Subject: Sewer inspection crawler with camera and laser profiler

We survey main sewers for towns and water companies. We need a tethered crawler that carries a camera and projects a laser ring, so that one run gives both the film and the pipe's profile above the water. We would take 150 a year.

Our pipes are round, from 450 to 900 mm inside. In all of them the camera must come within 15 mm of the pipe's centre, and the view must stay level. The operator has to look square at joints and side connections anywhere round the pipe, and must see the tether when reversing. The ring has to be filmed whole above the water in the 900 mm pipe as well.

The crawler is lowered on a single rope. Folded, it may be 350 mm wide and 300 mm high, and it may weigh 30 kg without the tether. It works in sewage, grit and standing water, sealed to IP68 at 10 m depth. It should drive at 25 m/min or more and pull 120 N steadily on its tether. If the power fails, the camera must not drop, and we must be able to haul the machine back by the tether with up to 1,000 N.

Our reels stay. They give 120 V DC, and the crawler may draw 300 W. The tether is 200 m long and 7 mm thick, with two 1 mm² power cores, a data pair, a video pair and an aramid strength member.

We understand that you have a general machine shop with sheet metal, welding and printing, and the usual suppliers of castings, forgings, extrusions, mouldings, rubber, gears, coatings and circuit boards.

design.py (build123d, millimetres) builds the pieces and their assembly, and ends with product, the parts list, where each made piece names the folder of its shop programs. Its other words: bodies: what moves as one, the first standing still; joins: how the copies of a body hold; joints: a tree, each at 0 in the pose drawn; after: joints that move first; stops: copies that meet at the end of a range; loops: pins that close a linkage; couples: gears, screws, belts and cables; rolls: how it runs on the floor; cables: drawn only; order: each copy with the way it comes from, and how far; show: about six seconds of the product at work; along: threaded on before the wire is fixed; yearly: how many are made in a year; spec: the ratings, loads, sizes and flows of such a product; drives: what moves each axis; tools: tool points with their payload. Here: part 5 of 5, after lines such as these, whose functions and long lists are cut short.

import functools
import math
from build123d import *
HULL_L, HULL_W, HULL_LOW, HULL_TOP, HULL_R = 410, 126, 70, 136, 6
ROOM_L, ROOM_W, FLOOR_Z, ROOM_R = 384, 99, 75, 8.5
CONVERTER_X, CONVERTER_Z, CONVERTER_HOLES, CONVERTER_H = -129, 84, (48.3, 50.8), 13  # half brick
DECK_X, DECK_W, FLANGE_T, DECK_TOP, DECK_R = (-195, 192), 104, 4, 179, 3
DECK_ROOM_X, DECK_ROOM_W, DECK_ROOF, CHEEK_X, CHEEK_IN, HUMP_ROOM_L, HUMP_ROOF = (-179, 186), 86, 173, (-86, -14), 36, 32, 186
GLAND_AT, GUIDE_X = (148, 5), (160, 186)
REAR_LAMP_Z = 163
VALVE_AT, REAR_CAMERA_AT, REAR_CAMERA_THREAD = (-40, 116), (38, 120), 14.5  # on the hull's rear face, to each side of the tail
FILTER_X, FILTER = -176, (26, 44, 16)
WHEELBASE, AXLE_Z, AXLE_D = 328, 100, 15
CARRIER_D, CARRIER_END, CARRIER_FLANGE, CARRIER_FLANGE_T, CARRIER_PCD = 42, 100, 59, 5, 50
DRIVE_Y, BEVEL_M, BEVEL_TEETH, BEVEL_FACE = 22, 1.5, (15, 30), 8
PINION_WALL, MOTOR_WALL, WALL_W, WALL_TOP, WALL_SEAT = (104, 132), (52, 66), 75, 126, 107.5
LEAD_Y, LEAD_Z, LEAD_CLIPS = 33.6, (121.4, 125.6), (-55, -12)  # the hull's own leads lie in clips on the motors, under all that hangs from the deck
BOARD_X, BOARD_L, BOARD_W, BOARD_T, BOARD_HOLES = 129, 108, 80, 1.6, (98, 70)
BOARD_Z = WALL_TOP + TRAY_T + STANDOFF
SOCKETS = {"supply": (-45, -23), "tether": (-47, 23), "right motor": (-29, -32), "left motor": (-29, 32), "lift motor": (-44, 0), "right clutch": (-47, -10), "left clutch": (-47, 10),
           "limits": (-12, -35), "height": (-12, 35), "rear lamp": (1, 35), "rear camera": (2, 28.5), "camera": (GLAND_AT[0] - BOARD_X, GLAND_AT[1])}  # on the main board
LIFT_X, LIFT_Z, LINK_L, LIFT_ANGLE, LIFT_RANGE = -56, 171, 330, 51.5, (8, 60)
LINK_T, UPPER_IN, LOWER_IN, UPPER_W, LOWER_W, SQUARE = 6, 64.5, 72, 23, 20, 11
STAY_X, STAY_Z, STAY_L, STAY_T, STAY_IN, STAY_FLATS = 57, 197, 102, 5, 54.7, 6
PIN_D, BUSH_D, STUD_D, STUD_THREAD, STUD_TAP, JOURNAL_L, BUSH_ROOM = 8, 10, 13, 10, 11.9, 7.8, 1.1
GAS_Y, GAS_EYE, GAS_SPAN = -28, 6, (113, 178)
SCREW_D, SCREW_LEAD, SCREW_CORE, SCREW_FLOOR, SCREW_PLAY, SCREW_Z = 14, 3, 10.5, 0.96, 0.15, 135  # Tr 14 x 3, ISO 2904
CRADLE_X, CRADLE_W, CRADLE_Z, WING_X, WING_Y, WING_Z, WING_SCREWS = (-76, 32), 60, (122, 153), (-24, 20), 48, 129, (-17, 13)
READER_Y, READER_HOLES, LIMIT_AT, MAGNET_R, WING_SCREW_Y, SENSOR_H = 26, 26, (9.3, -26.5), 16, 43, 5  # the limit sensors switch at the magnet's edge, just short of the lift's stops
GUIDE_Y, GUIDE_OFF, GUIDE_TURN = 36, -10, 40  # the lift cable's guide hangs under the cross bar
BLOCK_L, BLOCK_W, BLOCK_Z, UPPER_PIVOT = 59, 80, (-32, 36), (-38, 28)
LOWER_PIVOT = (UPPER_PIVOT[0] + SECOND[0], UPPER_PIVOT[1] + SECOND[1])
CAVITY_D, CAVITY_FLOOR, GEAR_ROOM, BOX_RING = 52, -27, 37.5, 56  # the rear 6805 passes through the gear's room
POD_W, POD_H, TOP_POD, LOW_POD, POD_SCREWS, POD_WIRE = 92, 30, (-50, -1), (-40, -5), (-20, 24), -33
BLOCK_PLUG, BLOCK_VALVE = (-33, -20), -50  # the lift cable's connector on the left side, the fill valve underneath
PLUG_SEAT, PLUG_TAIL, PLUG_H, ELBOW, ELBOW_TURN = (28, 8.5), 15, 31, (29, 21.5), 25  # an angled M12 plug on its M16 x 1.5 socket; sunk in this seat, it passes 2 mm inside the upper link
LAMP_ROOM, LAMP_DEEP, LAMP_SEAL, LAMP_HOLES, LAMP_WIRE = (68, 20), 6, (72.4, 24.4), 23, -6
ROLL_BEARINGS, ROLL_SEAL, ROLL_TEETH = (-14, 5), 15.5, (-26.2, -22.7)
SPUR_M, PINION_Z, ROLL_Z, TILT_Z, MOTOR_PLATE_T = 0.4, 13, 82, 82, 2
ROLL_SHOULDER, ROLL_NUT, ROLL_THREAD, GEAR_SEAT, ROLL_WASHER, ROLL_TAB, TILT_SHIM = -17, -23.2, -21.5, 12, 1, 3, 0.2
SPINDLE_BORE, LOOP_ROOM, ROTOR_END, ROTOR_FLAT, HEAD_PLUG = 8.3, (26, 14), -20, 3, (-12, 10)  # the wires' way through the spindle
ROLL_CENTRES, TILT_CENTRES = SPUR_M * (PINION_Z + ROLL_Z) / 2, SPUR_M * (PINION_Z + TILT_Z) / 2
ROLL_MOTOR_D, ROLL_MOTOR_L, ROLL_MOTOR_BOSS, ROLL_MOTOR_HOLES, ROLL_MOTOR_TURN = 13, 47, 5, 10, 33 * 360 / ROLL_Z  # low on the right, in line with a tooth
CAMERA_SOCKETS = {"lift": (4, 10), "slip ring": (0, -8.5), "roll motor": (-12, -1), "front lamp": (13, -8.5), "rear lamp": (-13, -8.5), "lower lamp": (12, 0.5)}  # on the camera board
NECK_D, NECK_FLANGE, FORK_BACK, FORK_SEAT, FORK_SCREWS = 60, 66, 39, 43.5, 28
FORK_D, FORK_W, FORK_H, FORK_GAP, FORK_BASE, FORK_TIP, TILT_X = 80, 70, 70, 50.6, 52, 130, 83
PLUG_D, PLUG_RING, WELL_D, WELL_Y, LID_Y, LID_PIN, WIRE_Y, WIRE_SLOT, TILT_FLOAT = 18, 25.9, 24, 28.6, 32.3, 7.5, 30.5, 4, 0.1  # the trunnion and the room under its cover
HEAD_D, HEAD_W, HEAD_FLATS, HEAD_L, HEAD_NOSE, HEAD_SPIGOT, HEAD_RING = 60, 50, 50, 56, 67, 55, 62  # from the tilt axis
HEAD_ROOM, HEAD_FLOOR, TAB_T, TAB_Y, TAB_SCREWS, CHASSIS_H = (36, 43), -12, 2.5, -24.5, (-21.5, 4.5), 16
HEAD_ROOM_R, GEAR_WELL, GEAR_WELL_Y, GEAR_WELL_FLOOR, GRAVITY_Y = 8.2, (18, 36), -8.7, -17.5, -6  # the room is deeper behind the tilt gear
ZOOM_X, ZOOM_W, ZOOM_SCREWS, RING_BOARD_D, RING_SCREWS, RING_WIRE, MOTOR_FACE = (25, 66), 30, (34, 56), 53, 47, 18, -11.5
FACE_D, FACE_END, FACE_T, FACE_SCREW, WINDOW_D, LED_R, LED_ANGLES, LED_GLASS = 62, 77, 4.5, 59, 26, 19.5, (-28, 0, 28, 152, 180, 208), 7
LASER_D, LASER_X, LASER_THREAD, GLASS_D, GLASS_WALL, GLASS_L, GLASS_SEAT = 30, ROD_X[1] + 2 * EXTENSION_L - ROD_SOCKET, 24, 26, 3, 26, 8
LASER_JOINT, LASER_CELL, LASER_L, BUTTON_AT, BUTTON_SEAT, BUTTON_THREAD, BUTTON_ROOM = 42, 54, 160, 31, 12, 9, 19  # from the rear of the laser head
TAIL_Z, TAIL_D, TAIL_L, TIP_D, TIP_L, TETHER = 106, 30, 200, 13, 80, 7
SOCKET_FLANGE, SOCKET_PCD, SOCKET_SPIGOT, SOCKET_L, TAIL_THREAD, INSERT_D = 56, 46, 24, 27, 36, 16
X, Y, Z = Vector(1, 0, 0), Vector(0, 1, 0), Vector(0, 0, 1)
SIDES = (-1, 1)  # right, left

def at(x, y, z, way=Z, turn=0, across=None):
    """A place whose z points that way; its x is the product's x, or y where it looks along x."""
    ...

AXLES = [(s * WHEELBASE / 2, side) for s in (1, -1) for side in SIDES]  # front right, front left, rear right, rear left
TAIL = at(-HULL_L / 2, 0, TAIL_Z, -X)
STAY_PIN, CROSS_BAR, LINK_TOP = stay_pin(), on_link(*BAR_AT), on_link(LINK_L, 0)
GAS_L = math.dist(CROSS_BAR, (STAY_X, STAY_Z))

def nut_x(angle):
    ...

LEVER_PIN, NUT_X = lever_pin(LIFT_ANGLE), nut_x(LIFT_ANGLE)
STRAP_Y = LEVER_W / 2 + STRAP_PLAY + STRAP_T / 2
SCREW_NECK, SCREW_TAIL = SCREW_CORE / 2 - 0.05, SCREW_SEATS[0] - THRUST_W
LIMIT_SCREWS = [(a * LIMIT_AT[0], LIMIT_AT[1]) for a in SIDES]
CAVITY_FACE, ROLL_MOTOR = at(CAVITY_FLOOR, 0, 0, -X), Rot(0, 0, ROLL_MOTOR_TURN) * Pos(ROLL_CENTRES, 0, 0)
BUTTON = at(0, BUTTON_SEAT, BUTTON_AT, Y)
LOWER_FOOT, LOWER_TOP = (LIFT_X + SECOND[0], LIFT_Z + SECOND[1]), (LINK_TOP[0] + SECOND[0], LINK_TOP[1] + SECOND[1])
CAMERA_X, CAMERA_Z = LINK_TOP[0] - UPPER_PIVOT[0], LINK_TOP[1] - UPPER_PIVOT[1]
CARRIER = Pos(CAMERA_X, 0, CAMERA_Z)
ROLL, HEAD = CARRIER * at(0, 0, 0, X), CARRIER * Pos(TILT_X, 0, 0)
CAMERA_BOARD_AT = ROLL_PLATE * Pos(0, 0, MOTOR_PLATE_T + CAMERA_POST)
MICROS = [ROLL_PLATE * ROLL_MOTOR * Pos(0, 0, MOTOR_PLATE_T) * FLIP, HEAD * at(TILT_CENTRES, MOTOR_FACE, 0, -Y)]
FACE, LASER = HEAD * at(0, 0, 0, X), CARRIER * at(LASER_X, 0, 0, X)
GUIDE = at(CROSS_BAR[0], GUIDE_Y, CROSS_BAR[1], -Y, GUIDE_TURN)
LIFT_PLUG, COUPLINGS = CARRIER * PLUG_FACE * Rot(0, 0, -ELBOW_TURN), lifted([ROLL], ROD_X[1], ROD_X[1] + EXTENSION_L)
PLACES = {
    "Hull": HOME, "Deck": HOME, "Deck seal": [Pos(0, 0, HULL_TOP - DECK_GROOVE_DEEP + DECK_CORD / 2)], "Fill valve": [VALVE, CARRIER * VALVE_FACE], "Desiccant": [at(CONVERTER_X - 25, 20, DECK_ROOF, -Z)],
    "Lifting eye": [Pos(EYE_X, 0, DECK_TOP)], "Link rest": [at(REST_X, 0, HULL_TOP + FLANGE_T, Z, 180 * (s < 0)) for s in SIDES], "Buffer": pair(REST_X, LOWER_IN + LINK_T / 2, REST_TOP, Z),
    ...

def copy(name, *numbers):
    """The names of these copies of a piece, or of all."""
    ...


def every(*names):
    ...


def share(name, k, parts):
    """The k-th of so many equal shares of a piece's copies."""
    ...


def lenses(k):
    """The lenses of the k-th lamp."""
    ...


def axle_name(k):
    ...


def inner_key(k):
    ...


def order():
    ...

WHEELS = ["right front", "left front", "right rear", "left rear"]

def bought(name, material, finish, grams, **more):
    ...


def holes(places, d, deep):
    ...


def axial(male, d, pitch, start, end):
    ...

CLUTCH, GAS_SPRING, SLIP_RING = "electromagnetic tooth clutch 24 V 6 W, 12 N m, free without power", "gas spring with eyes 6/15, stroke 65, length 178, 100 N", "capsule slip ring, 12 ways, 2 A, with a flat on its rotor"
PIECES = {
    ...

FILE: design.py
    "Tilt magnet": bought("magnetic encoder ring 14, bore 8, absolute", "ferrite", "blackened steel", 1.5),
    "Tilt reader": bought("magnetic encoder reader, 3.3 V, absolute 12 bit", "PA6", "black plastic", 0.5),
    "Gravity sensor": bought("three-axis gravity sensor module, 3.3 V, 360 degrees", "PA6", "black plastic", 0.6),
    "Lift bush": bought("flanged plain bush 15 x 17 x 12, flange 23, plastic", "PA6", "grey plastic", 1.2),
    "Pivot bush": bought("flanged plain bush 8 x 10 x 7.5, flange 15, acetal", "acetal (POM)", "grey plastic", 0.5),  # these and the stays' bushes run in the wet
    "Stay bush": bought("flanged plain bush 8 x 10 x 10, flange 15, acetal", "acetal (POM)", "grey plastic", 0.6),
    "Pivot washer": bought("large washer DIN 9021 M4, 4.3 x 12 x 1", "stainless steel", "stainless steel", 0.8),
    "Lift shaft washer": bought("large washer DIN 9021 M6, 6.4 x 18 x 1.6", "stainless steel", "stainless steel", 2.8),
    "Stay washer": {"bought": "ISO7089 M4", "finish": "stainless steel"},
    "Gas spring rod": bought(GAS_SPRING, "stainless steel", "chrome", 27),
    "Gas spring tube": bought(GAS_SPRING, "stainless steel", "stainless steel", 53),
    "Gland": {"bought": "GLAND M12", "finish": "black plastic"},
    "Lift connector": bought("angled connector M12, 17 poles, 1.5 A, IP68, with its sealed panel socket M16 x 1.5", "TPU", "black plastic", 45, threads=axial(True, 16, 1.5, 0, -PLUG_TAIL)),
    "Rear camera": bought("bullet camera M16, 12 V 1 W, IP68, with its seal", "stainless steel", "black plastic", 22, threads=axial(True, 16, 1.5, 0, -REAR_CAMERA_THREAD)),
    "Lamp lens": bought("LED collimator lens 18 mm, 12 degrees", "PC", "clear", 1.5),
    "Flood lens": bought("LED flood lens 18 mm, 60 degrees", "PC", "clear", 1.5),
    "Slip ring": bought(SLIP_RING, "PC", "black plastic", 6),
    "Slip ring rotor": bought(SLIP_RING, "PC", "black plastic", 2),
    "Wire sleeve": bought("silicone cable sleeve 3.4 x 4.1", "silicone", "white plastic", 0.1),
    "Head plug": bought("keyed in-line micro plug and socket, 12 ways, 1.5 A, 7 x 22", "PA6", "black plastic", 2),
    "Zoom module": bought("zoom camera module 10x, autofocus, 45 degrees high at its wide end, 12 V 3 W", "aluminium", "black plastic", 75, threads=holes([at(x, -ZOOM_W / 2, 0, -Y) for x in ZOOM_SCREWS], 2, 4.2)),
    "Camera window": bought("glass window 26 x 3", "glass", "clear", 4),
    "LED window": bought("light-guide lens 7 mm, 70 degrees", "PC", "clear", 0.2),
    "Laser switch": bought("latching push button M12 x 1, IP68, with its seal, 24 V 2 A", "stainless steel", "stainless steel", 7, threads=axial(True, 12, 1, 0, -8)),
    "Contact bush": bought("insulating cup 16 x 6 for a cell contact", "PA6", "black plastic", 1),
    "Cell contact": bought("spring-loaded cell contact, 8 mm", "brass", "brass", 2),
    "Laser cell": bought("protected lithium-ion cell 18650, 3.7 V 3.4 Ah, 18.6 x 69, with protection circuit and thermistor", "steel", "blue plastic", 48),
    "Laser diode": bought("laser diode module 650 nm 20 mW, 3.7 V, 12 x 24, its driver with reverse-polarity protection", "brass", "brass", 14),
    "Laser glass": bought("borosilicate tube 26 x 3 x 26", "glass", "clear", 12.5),
    "Cone mirror": bought("cone mirror 8 mm, 90 degrees", "aluminium", "chrome", 2),
}
PLANNED = {
    "Tail socket": axial(True, TAIL_THREAD, 1.5, 12, SOCKET_L), "Tail nut": axial(False, TAIL_THREAD, 1.5, 14, SOCKET_L - 1),
    "Tail barrel": axial(False, 16, 1.5, TAIL_L, TAIL_L - 15), "Tail tip": axial(True, 16, 1.5, TAIL_L - 3, TAIL_L - 12),
    "Roll spindle": axial(True, GEAR_SEAT, 1, ROLL_TEETH[0], ROLL_THREAD), "Lift screw": axial(True, 10, 1, SCREW_TAIL - 8, SCREW_TAIL - 1.5),
    "Laser base": axial(True, LASER_THREAD, 1, LASER_JOINT + 6, LASER_CELL), "Laser housing": axial(False, LASER_THREAD, 1, LASER_JOINT + 4.5, LASER_CELL + 2),
    **{name: axial(True, 8, 1.25, -2, -STUD_THREAD) for name in ("Deck stud", "Upper stud", "Lower stud")},
    "Deck": holes(PLACES["Deck stud"], 8, STUD_TAP), "Carrier": holes([at(x, s * BLOCK_W / 2, z, s * Y) for x, z in (UPPER_PIVOT, LOWER_PIVOT) for s in SIDES], 8, STUD_TAP),
}
for piece, threads in PLANNED.items():
    PIECES[piece]["threads"] = threads


def wheel_body(k):
    return ([axle_name(k), inner_key(k)] + [f"{name}-{k}" for name in ("Wheel spacer", "Hub", "Tyre", "Sprocket", "Long key", "Circlip", "Wheel screw")] + share("Hub screw", k, 4)
            + share("Axle inner ring", k, 4) + [f"Bevel gear-{k}"] * (k < 3))


def lamp_copies(k):
    return [f"Lamp board-{k}", f"Lamp seal-{k}", f"Lamp bezel-{k}"] + lenses(k) + [c for name in ("Lamp screw", "Lamp board screw") for c in share(name, k, 4)]


BODIES = {
    "chassis": ["Hull-1"],
    **{f"{name} wheel": wheel_body(k) for k, name in enumerate(WHEELS, 1)},
    **{f"{side} pinion": [f"{name}-{k}" for name in ("Pinion shaft", "Bevel pinion", "Pinion set screw", "Clutch rotor", "Drive motor shaft", "Pinion inner ring", "Pinion front inner ring")] for k, side in ((1, "right"), (2, "left"))},
    "lift screw": every("Lift screw", "Screw set screw", "Thrust nut", "Lift motor shaft", "Screw thrust inner ring", "Screw front inner ring"),
    "lift nut": ["Lift nut-1"] + copy("Strap pin", 1, 2), "right strap": ["Lift strap-1"], "left strap": ["Lift strap-2"],
    "upper links": every("Lift shaft", "Lift lever", "Limit magnet", "Encoder ring", "Upper link", "Lift shaft washer", "Lift shaft screw", "Cross bar", "Cross bar screw", "Cable guide")
    + ["Lift key-1", "Circlip-5"] + copy("Strap pin", 3, 4) + copy("Pivot bush", 1, 2) + copy("E-clip", 3, 4),
    **{f"{side} lower link": [f"Lower link-{k}"] + copy("Pivot bush", k + 2, k + 4) for k, side in ((1, "right"), (2, "left"))},
    "stays": every("Stay shaft", "Stay", "Stay pin", "Stay washer", "Stay screw") + copy("E-clip", 1, 2),
    "gas rod": ["Gas spring rod-1"], "gas tube": ["Gas spring tube-1"],
    "carrier": every("Carrier", "Rear box", "Box screw", "Box O-ring", "Upper pod", "Lower pod", "Pod screw", "Pod O-ring", "Upper stud", "Lower stud", "Roll housing", "Housing screw", "Housing O-ring", "Roll outer ring",
                     "Roll seal", "Roll plate", "Roll motor", "Slip ring", "Slip ring screw", "Camera standoff", "Camera board", "Camera board screw", "Clamp saddle", "Clamp cap", "Clamp screw", "Profiler bar", "Bar screw", "Profiler crank",
                     "Crank screw", "Profiler rod", "Rod coupling", "Rod extension", "Rod set screw", "Laser base", "Laser housing", "Laser O-ring", "Laser switch", "Laser cell", "Laser diode", "Laser glass", "Laser cap", "Cone mirror",
                     "Contact bush", "Cell contact", "Box plate", "Camera desiccant")
    + ["Lift connector-1", "Fill valve-2"] + copy("Micro motor screw", 1, 2) + copy("Pivot washer", 1, 2, 5, 6) + copy("Pivot screw", 1, 2, 5, 6) + [c for k in (1, 2, 3) for c in lamp_copies(k)],
    "fork": every("Roll spindle", "Roll gear", "Roll spring", "Roll washer", "Roll nut", "Roll circlip", "Roll inner ring", "Slip ring rotor", "Head plug", "Fork", "Fork screw", "Fork O-ring", "Fork screw O-ring",
                  "Trunnion", "Trunnion O-ring", "Trunnion cover", "Cover pin", "Cover screw", "Cover O-ring", "Cheek washer", "Tilt inner ring", "Tilt magnet", "Tilt gear", "Tilt spring", "Tilt shim", "Tilt cup", "Tilt screw", "Wire sleeve"),
    "head": every("Camera head", "Tilt outer ring", "Tilt seal", "Tilt reader", "Gravity sensor", "Camera chassis", "Chassis screw", "Zoom module", "Zoom screw", "Ring board", "Ring board screw", "Camera bezel", "Bezel O-ring", "Bezel screw", "Camera window", "LED window")
    + ["Micro motor-1"] + copy("Micro motor screw", 3, 4),
    "roll pinion": ["Roll motor shaft-1", "Pinion-1"], "tilt pinion": ["Micro motor shaft-1", "Pinion-2"],
}


def seated(how, name, *hosts):
    """Joins each copy of a piece to its host; the copies are shared evenly among the hosts."""
    return [[c, host, how] for k, host in enumerate(hosts, 1) for c in share(name, k, len(hosts))]


AXLE_COPIES = [axle_name(k) for k in (1, 2, 3, 4)]
PRESSED = {  # seals and plastic bushes are sold oversize, and drawn as they are once pressed in
    "Axle inner ring": AXLE_COPIES, "Axle outer ring": copy("Axle carrier"), "Axle seal": copy("Axle carrier"), "Pinion inner ring": copy("Pinion shaft"), "Pinion outer ring": ["Pinion bulkhead-1"], "Bearing sleeve": ["Pinion bulkhead-1"],
    "Pinion front inner ring": copy("Pinion shaft"), "Pinion front outer ring": ["Pinion bulkhead-1"],
    "Screw thrust inner ring": ["Lift screw-1"], "Screw front inner ring": ["Lift screw-1"], "Lift boss": ["Deck-1"], "Lift bush": copy("Lift boss"), "Lift seal": copy("Lift boss"), "Stay bush": copy("Stay foot"), "Stay pin": copy("Stay"),
    "Pivot bush": copy("Upper link") + copy("Lower link") * 2, "Roll inner ring": ["Roll spindle-1"], "Roll outer ring": ["Roll housing-1"], "Roll seal": ["Roll housing-1"], "Tilt outer ring": ["Camera head-1"],
    "Tilt inner ring": copy("Trunnion"), "Tilt seal": ["Camera head-1"], "Cover pin": copy("Trunnion cover"), "Strap pin": ["Lift nut-1", "Lift lever-1"], "Cradle dowel": ["Deck-1"], "Tail key": ["Tail socket-1"],
}
BONDED = {
    "Tyre": copy("Hub"), "Camera window": ["Camera bezel-1"], "LED window": ["Camera bezel-1"], "Limit magnet": ["Lift lever-1"], "Desiccant": ["Deck-1"], "Wear strip": ["Hull-1"],
    "Cell contact": ["Contact bush-1"], "Laser diode": ["Laser housing-1"], "Laser glass": ["Laser housing-1"], "Laser cap": ["Laser glass-1"], "Cone mirror": ["Laser cap-1"],
    "Socket insert": ["Tail socket-1"], "Plug insert": ["Tail barrel-1"], "Encoder ring": ["Lift shaft-1"], "Wire sleeve": ["Trunnion-2"],
    "Strap pin": ["Lift nut-1", "Lift lever-1"], "Cradle dowel": ["Deck-1"],  # retaining compound, since m6 in H7 may be a light fit
    "Contact bush": ["Laser base-1"], "Pinion": every("Roll motor shaft", "Micro motor shaft"), "Lead clip": copy("Drive motor"), "Input filter": ["Hull-1"], "Tether potting": ["Tail barrel-1"], "Roll nut": ["Roll spindle-1"],
    "Box plate": ["Rear box-1"], "Camera desiccant": ["Rear box-1"], "Tilt magnet": ["Trunnion-2"], "Tilt reader": ["Camera head-1"], "Gravity sensor": ["Camera head-1"],
}


def hinge(name, on, moves, x, z, axis=-Y, y=0, span=None):
    return {"name": name, "type": "hinge", "on": on, "moves": moves, "at": [x, y, z], "axis": list(axis)} | ({"range": list(span)} if span else {})


def pin(first, second, x, z, y=0):
    return {"between": [first, second], "at": [x, y, z], "axis": [0, -1, 0]}


def cable(d, finish, *runs):
    """runs: a body, the place that its corners are measured from, and the corners. Each corner is rounded as widely as its two legs allow."""
    corners = [(body, (place * Pos(*p)).position) for body, place, *some in runs for p in some]
    legs = [b[1] - a[1] for a, b in zip(corners, corners[1:])]
    room = [leg.length / ((k > 0) + (k < len(legs) - 1) or 1) - 0.5 for k, leg in enumerate(legs)]
    points = [(*corners[0], legs[0])]
    for k, (body, p) in enumerate(corners[1:-1]):
        points += [(body, p + leg.normalized() * s * min(room[k:k + 2]), leg) for s, leg in zip(SIDES, legs[k:k + 2])]
    return {"d": d, "finish": finish, "through": [[body, list(p), list(leg.normalized())] for body, p, leg in points + [(*corners[-1], legs[-1])]]}


def to_board(d, finish, socket, high, *corners, shift=0):
    """A lead in the hull that drops from that height into its socket on the main board."""
    x, y = BOARD_X + SOCKETS[socket][0] + shift, SOCKETS[socket][1]
    return cable(d, finish, ("chassis", Pos(0, 0, 0), *corners, (x, y, high), (x, y, BOARD_Z + BOARD_T)))


def from_deck(d, finish, socket, high, aside, *corners, shift=0):
    """A lead from the deck runs on past its socket and comes back: with this loop the deck stands beside the hull while it is plugged."""
    y = SOCKETS[socket][1]
    return to_board(d, finish, socket, high, *corners, (BOARD_X, y + aside, high), (LOOP_X, y + aside, high), (LOOP_X, y, high), shift=shift)


def in_carrier(d, finish, socket, turn, *corners):
    """A lead in the carrier that turns at this x, behind the camera board, and comes forward into its socket."""
    x, y, z = (CAMERA_BOARD_AT * Pos(*CAMERA_SOCKETS[socket], BOARD_T)).position - CARRIER.position
    return cable(d, finish, ("carrier", CARRIER, *corners, (turn, *corners[-1][1:]), (turn, y, z), (x, y, z)))


def to_head(finish, z, *corners):
    """From the head's plug, once round the room in the spindle's neck, and through the fork's left arm and its trunnion."""
    groove_x, hole = FORK_SEAT + 2, [(FORK_SEAT + 2, WIRE_Y - 8.5), (FORK_SEAT + 2, WIRE_Y), (FORK_SEAT + 10.5, WIRE_Y), (TILT_X - 8.5, WIRE_Y), (TILT_X, WIRE_Y), (TILT_X, WIRE_Y - 8.5)]
    coil = [(FORK_SEAT - LOOP_ROOM[1] + 3 + 0.8 * k + z, 9 * a, 9 * b) for k, (a, b) in enumerate(((0, 0), (0, 1), (1, 1), (1, -1), (-1, -1), (-1, 0), (0, 0)))]
    way = [(x, y, z) for x, y in ((groove_x, 0), (groove_x, 9), *hole)]
    return cable(1, finish, ("fork", CARRIER, (HEAD_PLUG[1], 0, z), *coil, *way), ("head", HEAD, (0, 0, z), *corners))


CONVERTER_TOP, FILTER_TOP, LOOP_X = CONVERTER_Z + CONVERTER_H, FLOOR_Z + FILTER[2], DECK_ROOM_X[1] - 7
MOTOR_END, SENSOR_FACE = (CAVITY_FACE * ROLL_MOTOR * Pos(0, 0, MOTOR_PLATE_T + ROLL_MOTOR_L)).position, GEAR_WELL_FLOOR + 3
LAMP_Z, REAR_WIRE, SENSOR_Z = POD_H / 2 + LAMP_WIRE, REAR_LAMP_Z + LAMP_WIRE, CRADLE_Z[1] + SENSOR_H / 2
SPARE_Y, SPARE_Z = LEAD_Y - 1.4, LEAD_Z[1] - 1.8  # the rear camera's lead shares the left clips
LANE = (CRADLE_W / 2 + CHEEK_IN) / 2  # the deck's own leads pass the cradle in a lane on each side
CABLES = [
    cable(TETHER, "#58c832 rubber", ("chassis", TAIL, (0, 0, 31), (0, 0, TAIL_L + TIP_L + 2))),  # the tether runs on to the reel
    cable(3, "red plastic", ("chassis", TAIL, (-3, 0, -10)), ("chassis", Pos(FILTER_X - 4, -3, FILTER_TOP), (0, 0, TAIL_Z - FILTER_TOP), (0, 0, 0))),
    cable(3, "red plastic", ("chassis", Pos(FILTER_X + 6, -12, FILTER_TOP), (0, 0, 0), (0, 0, 18)), ("chassis", Pos(CONVERTER_X - 22, -12, CONVERTER_TOP), (0, 0, 12), (0, 0, 0))),
    to_board(4, "red plastic", "supply", 165, (-106, -10, CONVERTER_TOP), (-106, -10, 112), (-106, -LEAD_Y, 114), (-92, -LEAD_Y, LEAD_Z[1]), (10, -LEAD_Y, LEAD_Z[1]), (45, -26, 165)),
    to_board(3, "grey plastic", "tether", 163, (-195, 3, TAIL_Z), (-175, 3, TAIL_Z), (-112, 15, TAIL_Z), (-106, LEAD_Y, 114), (-92, LEAD_Y, LEAD_Z[1]), (10, LEAD_Y, LEAD_Z[1]), (45, 26, 163)),
    to_board(1.5, "yellow plastic", "rear camera", 160, (REAR_CAMERA_THREAD - HULL_L / 2, *REAR_CAMERA_AT), (-184, *REAR_CAMERA_AT), (-172, 26, 119), (-114, 26, 119), (-104, SPARE_Y, 120), (-96, SPARE_Y, SPARE_Z), (12, SPARE_Y, SPARE_Z), (48, 29, 160)),
    *[to_board(4, "black plastic", f"{name} motor", 164, (-83, s * DRIVE_Y, AXLE_Z), (-95, s * DRIVE_Y, AXLE_Z), (-95, s * 25, 118), (-84, s * LEAD_Y, 119), (-66, s * LEAD_Y, LEAD_Z[0]), (25, s * LEAD_Y, LEAD_Z[0]), (55, s * 35, 164))
      for name, s in zip(("right", "left"), SIDES)],
    *[to_board(2, "blue plastic", f"{name} clutch", 155, (PINION_WALL[0] - 8, s * 11.5, 118.2), (PINION_WALL[0] - 13, s * 10, 122.5), (70.5, s * 12, 122.5), (70.5, s * 12, 155)) for name, s in zip(("right", "left"), SIDES)],
    from_deck(2.5, "black plastic", "lift motor", 158, -14, (69, 0, SCREW_Z + 3), (69, 0, 152), (92, -14, 158)),
    from_deck(2, "grey plastic", "height", 170, -12, (LIFT_X + 16, READER_Y, SENSOR_Z), (-20, READER_Y, SENSOR_Z), (10, 23, 170)),
    *[from_deck(1.5, "grey plastic", "limits", 170, 12 + x / 8, (LIFT_X + x, y - 4, SENSOR_Z), (LIFT_X + x, x / 9 - LANE, SENSOR_Z), (-15, x / 9 - LANE, SENSOR_Z + x / 6), (10, x / 8 - 23, 170), shift=x / 4) for x, y in LIMIT_SCREWS],
    from_deck(2, "white plastic", "rear lamp", 166, -16, (DECK_X[0] + LAMP_DEEP, 0, REAR_WIRE), (-140, 0, REAR_WIRE), (-112, LANE, REAR_WIRE), (-90, LANE, 150), (-10, LANE, 150), (20, 19, 166)),
    # The lift cable's cores are crimped into their plug once they are through the gland
    to_board(3.5, "black plastic", "camera", 163, (*GLAND_AT, DECK_TOP - 8), (*GLAND_AT, 163), (130, -8, 164), (88, -8, 164), (88, 12, 163), (130, 12, 163)),
    # It spans from the gland to its guide. As the lift sinks it slides on through the guide, and the rest bows over the middle of the deck, inside the stays
    cable(6, "black rubber", ("chassis", Pos(*GLAND_AT, DECK_TOP), (0, 0, -8), (0, 0, 48), (-70, 14, 112)), ("upper links", GUIDE, (-32, GUIDE_OFF, 0), (20, GUIDE_OFF, 0)),
          ("carrier", LIFT_PLUG, (-ELBOW[0] - 10, 0, ELBOW[1]), (-ELBOW[0], 0, ELBOW[1]))),
    in_carrier(2.5, "black plastic", "lift", -78, (BLOCK_PLUG[0], BLOCK_W / 2 - PLUG_SEAT[1] - PLUG_TAIL - 4, BLOCK_PLUG[1]), (BLOCK_PLUG[0] - 2, 6, BLOCK_PLUG[1]), (-53, 8, -20.5), (-60, 17, -10)),
    in_carrier(1.5, "black plastic", "roll motor", MOTOR_END.X - 7, tuple(MOTOR_END)),
    in_carrier(2, "grey plastic", "slip ring", -72, (CAVITY_FLOOR - MOTOR_PLATE_T - 19, 0, 0), (-58, 0, 0), (-64, 0, -4)),
    *[in_carrier(1.2, "white plastic", f"{name} lamp", -68, (end, 0, z + LAMP_Z * up), (POD_WIRE + dx, 0, z + LAMP_Z * up), (POD_WIRE + dx, 0, 21 * up), (-44, y, 20.5 * up), (-55, y, 20 * up), (-57, y, 10 * up))
      for name, up, z, dx, y, end in (("front", 1, BLOCK_Z[1], 0.8, 4, TOP_POD[1] - LAMP_DEEP), ("rear", 1, BLOCK_Z[1], -0.8, -4, TOP_POD[0] + LAMP_DEEP), ("lower", -1, BLOCK_Z[0], 0.8, -5, LOW_POD[1] - LAMP_DEEP))],
    cable(3, "grey plastic", ("fork", ROLL, (0, 0, ROTOR_END), (0, 0, HEAD_PLUG[0]))),
    to_head("yellow plastic", -1, (3, 0, -10), (ZOOM_X[0], 0, -10)),
    to_head("black plastic", 0, (2, 0, 13), (TILT_CENTRES, 14, 13), (TILT_CENTRES, 14, 6)),
    cable(1, "grey plastic", ("head", HEAD, (HEAD_FLOOR + 2, 11, 6), (HEAD_FLOOR + 2, 11, 14), (HEAD_FLOOR + 2, 0, 14), (SENSOR_FACE - 1.5, -4, 14), (SENSOR_FACE - 1.5, -4, 6))),  # tilt reader to gravity sensor
    cable(1, "black plastic", ("head", HEAD, (SENSOR_FACE, -3, -4), (SENSOR_FACE + 6, -3, -4), (SENSOR_FACE + 6, -3, -12), (ZOOM_X[0], -3, -12))),  # the sensors share the zoom camera's ground and serial line
    to_head("grey plastic", -0.3, (-8, -2, -0.3), (SENSOR_FACE, -2, -0.3)),
    to_head("white plastic", 1, (-2, -2, RING_WIRE), (HEAD_NOSE, 0, RING_WIRE)),
    cable(1, "black plastic", ("carrier", LASER, (0, 0, BUTTON_AT + 4.5), (0, 0, LASER_CELL - 4))),  # the laser's push button, to the cell's contact
    cable(1, "black plastic", ("carrier", LASER * BUTTON, (0, 0, -16), (0, 0, -BUTTON_ROOM))),  # and to the base
]

product = {
    "name": "Sewer inspection crawler with camera lift and laser profiler",
    "yearly": 150,
    "pieces": PIECES,
    "bodies": BODIES,
    "joins": [join for how, table in (("press", PRESSED), ("glue", BONDED)) for name, hosts in table.items() for join in seated(how, name, *hosts)]
    + [[lens, bezel, "glue"] for k, bezel in enumerate(every("Lamp bezel", "Rear plate"), 1) for lens in lenses(k)]
    + [["Clamp saddle-1", "Roll housing-1", "clamp"], ["Clamp cap-1", "Roll housing-1", "clamp"], ["Cable guide-1", "Cross bar-1", "clamp"]],
    "joints": [
        *[hinge(f"{name} wheel", "chassis", f"{name} wheel", x, AXLE_Z, Y, side * CARRIER_END) for name, (x, side) in zip(WHEELS, AXLES)],
        *[hinge(f"{name} pinion", "chassis", f"{name} pinion", PINION_WALL[1], AXLE_Z, X, side * DRIVE_Y) for name, side in zip(("right", "left"), SIDES)],
        hinge("lift", "chassis", "upper links", LIFT_X, LIFT_Z, span=[a - LIFT_ANGLE for a in LIFT_RANGE]),
        hinge("lift screw", "chassis", "lift screw", LIFT_X, SCREW_Z, X),
        {"name": "lift nut", "type": "slide", "on": "chassis", "moves": "lift nut", "at": [NUT_X, 0, SCREW_Z], "axis": list(X), "range": [nut_x(a) - NUT_X for a in LIFT_RANGE]},
        *[hinge(f"{name} strap", "lift nut", f"{name} strap", NUT_X, SCREW_Z, y=side * STRAP_Y) for name, side in zip(("right", "left"), SIDES)],
        hinge("level", "upper links", "carrier", *LINK_TOP),
        *[hinge(f"{name} lower link", "chassis", f"{name} lower link", *LOWER_FOOT, y=side * (LOWER_IN + LINK_T / 2)) for name, side in zip(("right", "left"), SIDES)],
        hinge("stays", "chassis", "stays", STAY_X, STAY_Z),
        hinge("gas swing", "chassis", "gas rod", STAY_X, STAY_Z, y=GAS_Y),  # the spring's 100 N help the lift, and its drive is rated without them
        {"name": "gas stroke", "type": "slide", "on": "gas rod", "moves": "gas tube", "at": [STAY_X, GAS_Y, STAY_Z], "axis": list(PLACES["Gas spring rod"][0].x_axis.direction), "range": [length - GAS_L for length in GAS_SPAN]},
        hinge("camera roll", "carrier", "fork", CAMERA_X, CAMERA_Z, X),
        hinge("tilt", "fork", "head", CAMERA_X + TILT_X, CAMERA_Z, span=(-90, 90)) | {"after": {"camera roll": 90}},  # with the profiler fitted, its bar bars the way down
        hinge("roll pinion", "carrier", "roll pinion", MICROS[0].position.X, MICROS[0].position.Z, X, MICROS[0].position.Y),
        hinge("tilt pinion", "head", "tilt pinion", CAMERA_X + TILT_X + TILT_CENTRES, CAMERA_Z, y=MOTOR_FACE),
    ],
    "loops": [
        *[pin(f"{name} strap", "upper links", *LEVER_PIN, side * STRAP_Y) for name, side in zip(("right", "left"), SIDES)],
        *[pin(f"{name} lower link", "carrier", *LOWER_TOP, side * (LOWER_IN + LINK_T / 2)) for name, side in zip(("right", "left"), SIDES)],
        pin("upper links", "stays", *STAY_PIN, -UPPER_IN - LINK_T / 2) | {"type": "slot", "along": list(PLACES["Upper link"][0].x_axis.direction)},
        pin("gas tube", "upper links", *CROSS_BAR, GAS_Y),
    ],

    "couples": [
        *[{"follows": f"{name} rear wheel", "drive": f"{name} front wheel", "between": [f"Sprocket-{k + 2}", f"Sprocket-{k}"], "belt": f"Chain-{k}"} for k, name in ((1, "right"), (2, "left"))],
        *[{"follows": f"{name} pinion", "drive": f"{name} front wheel", "ratio": side * BEVEL_TEETH[1] / BEVEL_TEETH[0], "between": [f"Bevel pinion-{k}", f"Bevel gear-{k}"]} for k, name, side in ((1, "right", -1), (2, "left", 1))],
        {"follows": "lift screw", "drive": "lift nut", "ratio": -360 / SCREW_LEAD, "between": ["Lift screw-1", "Lift nut-1"]},
        {"follows": "roll pinion", "drive": "camera roll", "ratio": -ROLL_Z / PINION_Z, "between": ["Pinion-1", "Roll gear-1"]},
        {"follows": "tilt pinion", "drive": "tilt", "ratio": TILT_Z / PINION_Z, "between": ["Pinion-2", "Tilt gear-1"]},
    ],
    "stops": [{"joint": "lift", "at": LIFT_RANGE[1] - LIFT_ANGLE, "between": ["Stay pin-1", "Upper link-1"]},
              {"joint": "lift", "at": LIFT_RANGE[0] - LIFT_ANGLE, "between": ["Lower link-1", "Buffer-1"]}],
    "drives": [  # at the joint: the motor's rating times the ratio, less the losses of bevel (0.92), lead screw (0.33) and spur stages (0.9)
        *[{"joint": f"{name} front wheel", "by": [f"Drive motor-{k}", f"Drive motor shaft-{k}"], "rated": 9, "peak": 15, "speed": 306} for k, name in ((1, "right"), (2, "left"))],
        {"joint": "lift", "by": ["Lift motor-1", "Lift motor shaft-1"], "rated": 30, "peak": 45, "speed": 4.5},
        {"joint": "camera roll", "by": ["Roll motor-1", "Roll motor shaft-1"], "rated": 0.7, "peak": 0.9, "speed": 22},  # the peaks of roll and tilt are those at which their gears slip
        {"joint": "tilt", "by": ["Micro motor-1", "Micro motor shaft-1"], "rated": 0.45, "peak": 0.65, "speed": 33},
    ],
    "tools": [{"on": "Camera bezel-1", "at": [CAMERA_X + TILT_X + FACE_END, 0, CAMERA_Z], "payload_kg": 0}],
    "rolls": {"along": [1, 0, 0], "wheels": [[f"{name} wheel", f"Tyre-{k}"] for k, name in enumerate(WHEELS, 1)]},
    # 120 V, 3 A: from the reel through the tether, the tail connector and the input filter to the converter. 200 m of 1 mm2 cores leave it 99 V.
    #   The reel fuses it and watches its insulation; its stop button cuts it, and with it every drive.
    # 24 V, 10 A (the controller caps it at 11 A): from the converter through the main board's fuse to
    #   the two traction bridges (DRV8245, 12 A; a motor takes 4 A, 7 A at its peak), black leads with the encoders' cores;
    #   the lift bridge (DRV8871, 3.6 A; the motor takes 1.2 A), black lead; the two clutch switches (0.25 A each), blue leads.
    # 12 V, 4 A: step-down on the main board. Nothing leaves the hull but through a fast fuse, which the step-down's 7.5 A open in 10 ms:
    #   1.5 A, one pole of the lift cable (1.5 A a pole, two for the return): the two front pods (0.5 A each);
    #   1.5 A, another pole: the upper rear lamp (0.5 A) and, through the slip ring (2 A a way) and the head's plug, the zoom camera (0.25 A) and the ring (0.4 A);
    #   1 A: the roll and tilt bridges (TB6612; a motor takes 0.25 A), four poles.
    #   Three more poles return the front, rear and ring lamps to their switches. A 1 A fuse feeds the deck lamp (0.5 A, white lead) and the rear camera (0.1 A, yellow lead).
    # 5 V, 1 A, from 24 V, and 3.3 V, 0.3 A: controller, RS-485 link and balanced video driver (grey lead, two pairs), the hull's pressure sensor and inclinometer on the board;
    #   the traction motors' encoders, the height reader and the two limit sensors (grey leads) on the controller's inputs. These rails stay in the hull.
    # 3.3 V, 0.1 A: made on the camera board, which has a socket for each lead in the carrier. It feeds the board's pressure sensor, the absolute tilt reader and the gravity sensor that gives the roll;
    #   the last two read the head itself, behind the slip clutches. They share an I2C pair, which like the zoom camera's control line reaches the controller through a resistor and a clamp; the video pair is AC-coupled.
    # 3.7 V: the laser's own cell, through its push button and its housing, whose thread and seats are left bare of anodising.
    "cables": CABLES,
    "order": order(),
    "show": [
        {"move": {"lift": LIFT_RANGE[0] - LIFT_ANGLE}, "seconds": 1.2},
        {"move": {"roll": 400}, "seconds": 1.5},
        {"light": True, "seconds": 0.3},
        {"move": {"lift": 0}, "seconds": 1.2},
        {"move": {"tilt": 80}, "seconds": 0.7},
        {"move": {"camera roll": 90}, "seconds": 0.7},
        {"move": {"tilt": -80}, "seconds": 1},
        {"move": {"tilt": 0}, "seconds": 0.5},
        {"move": {"camera roll": 360}, "seconds": 1},
    ],
    "spec": {"grams": 25000, "volts": 120, "watts": 300, "ip": 68},
}
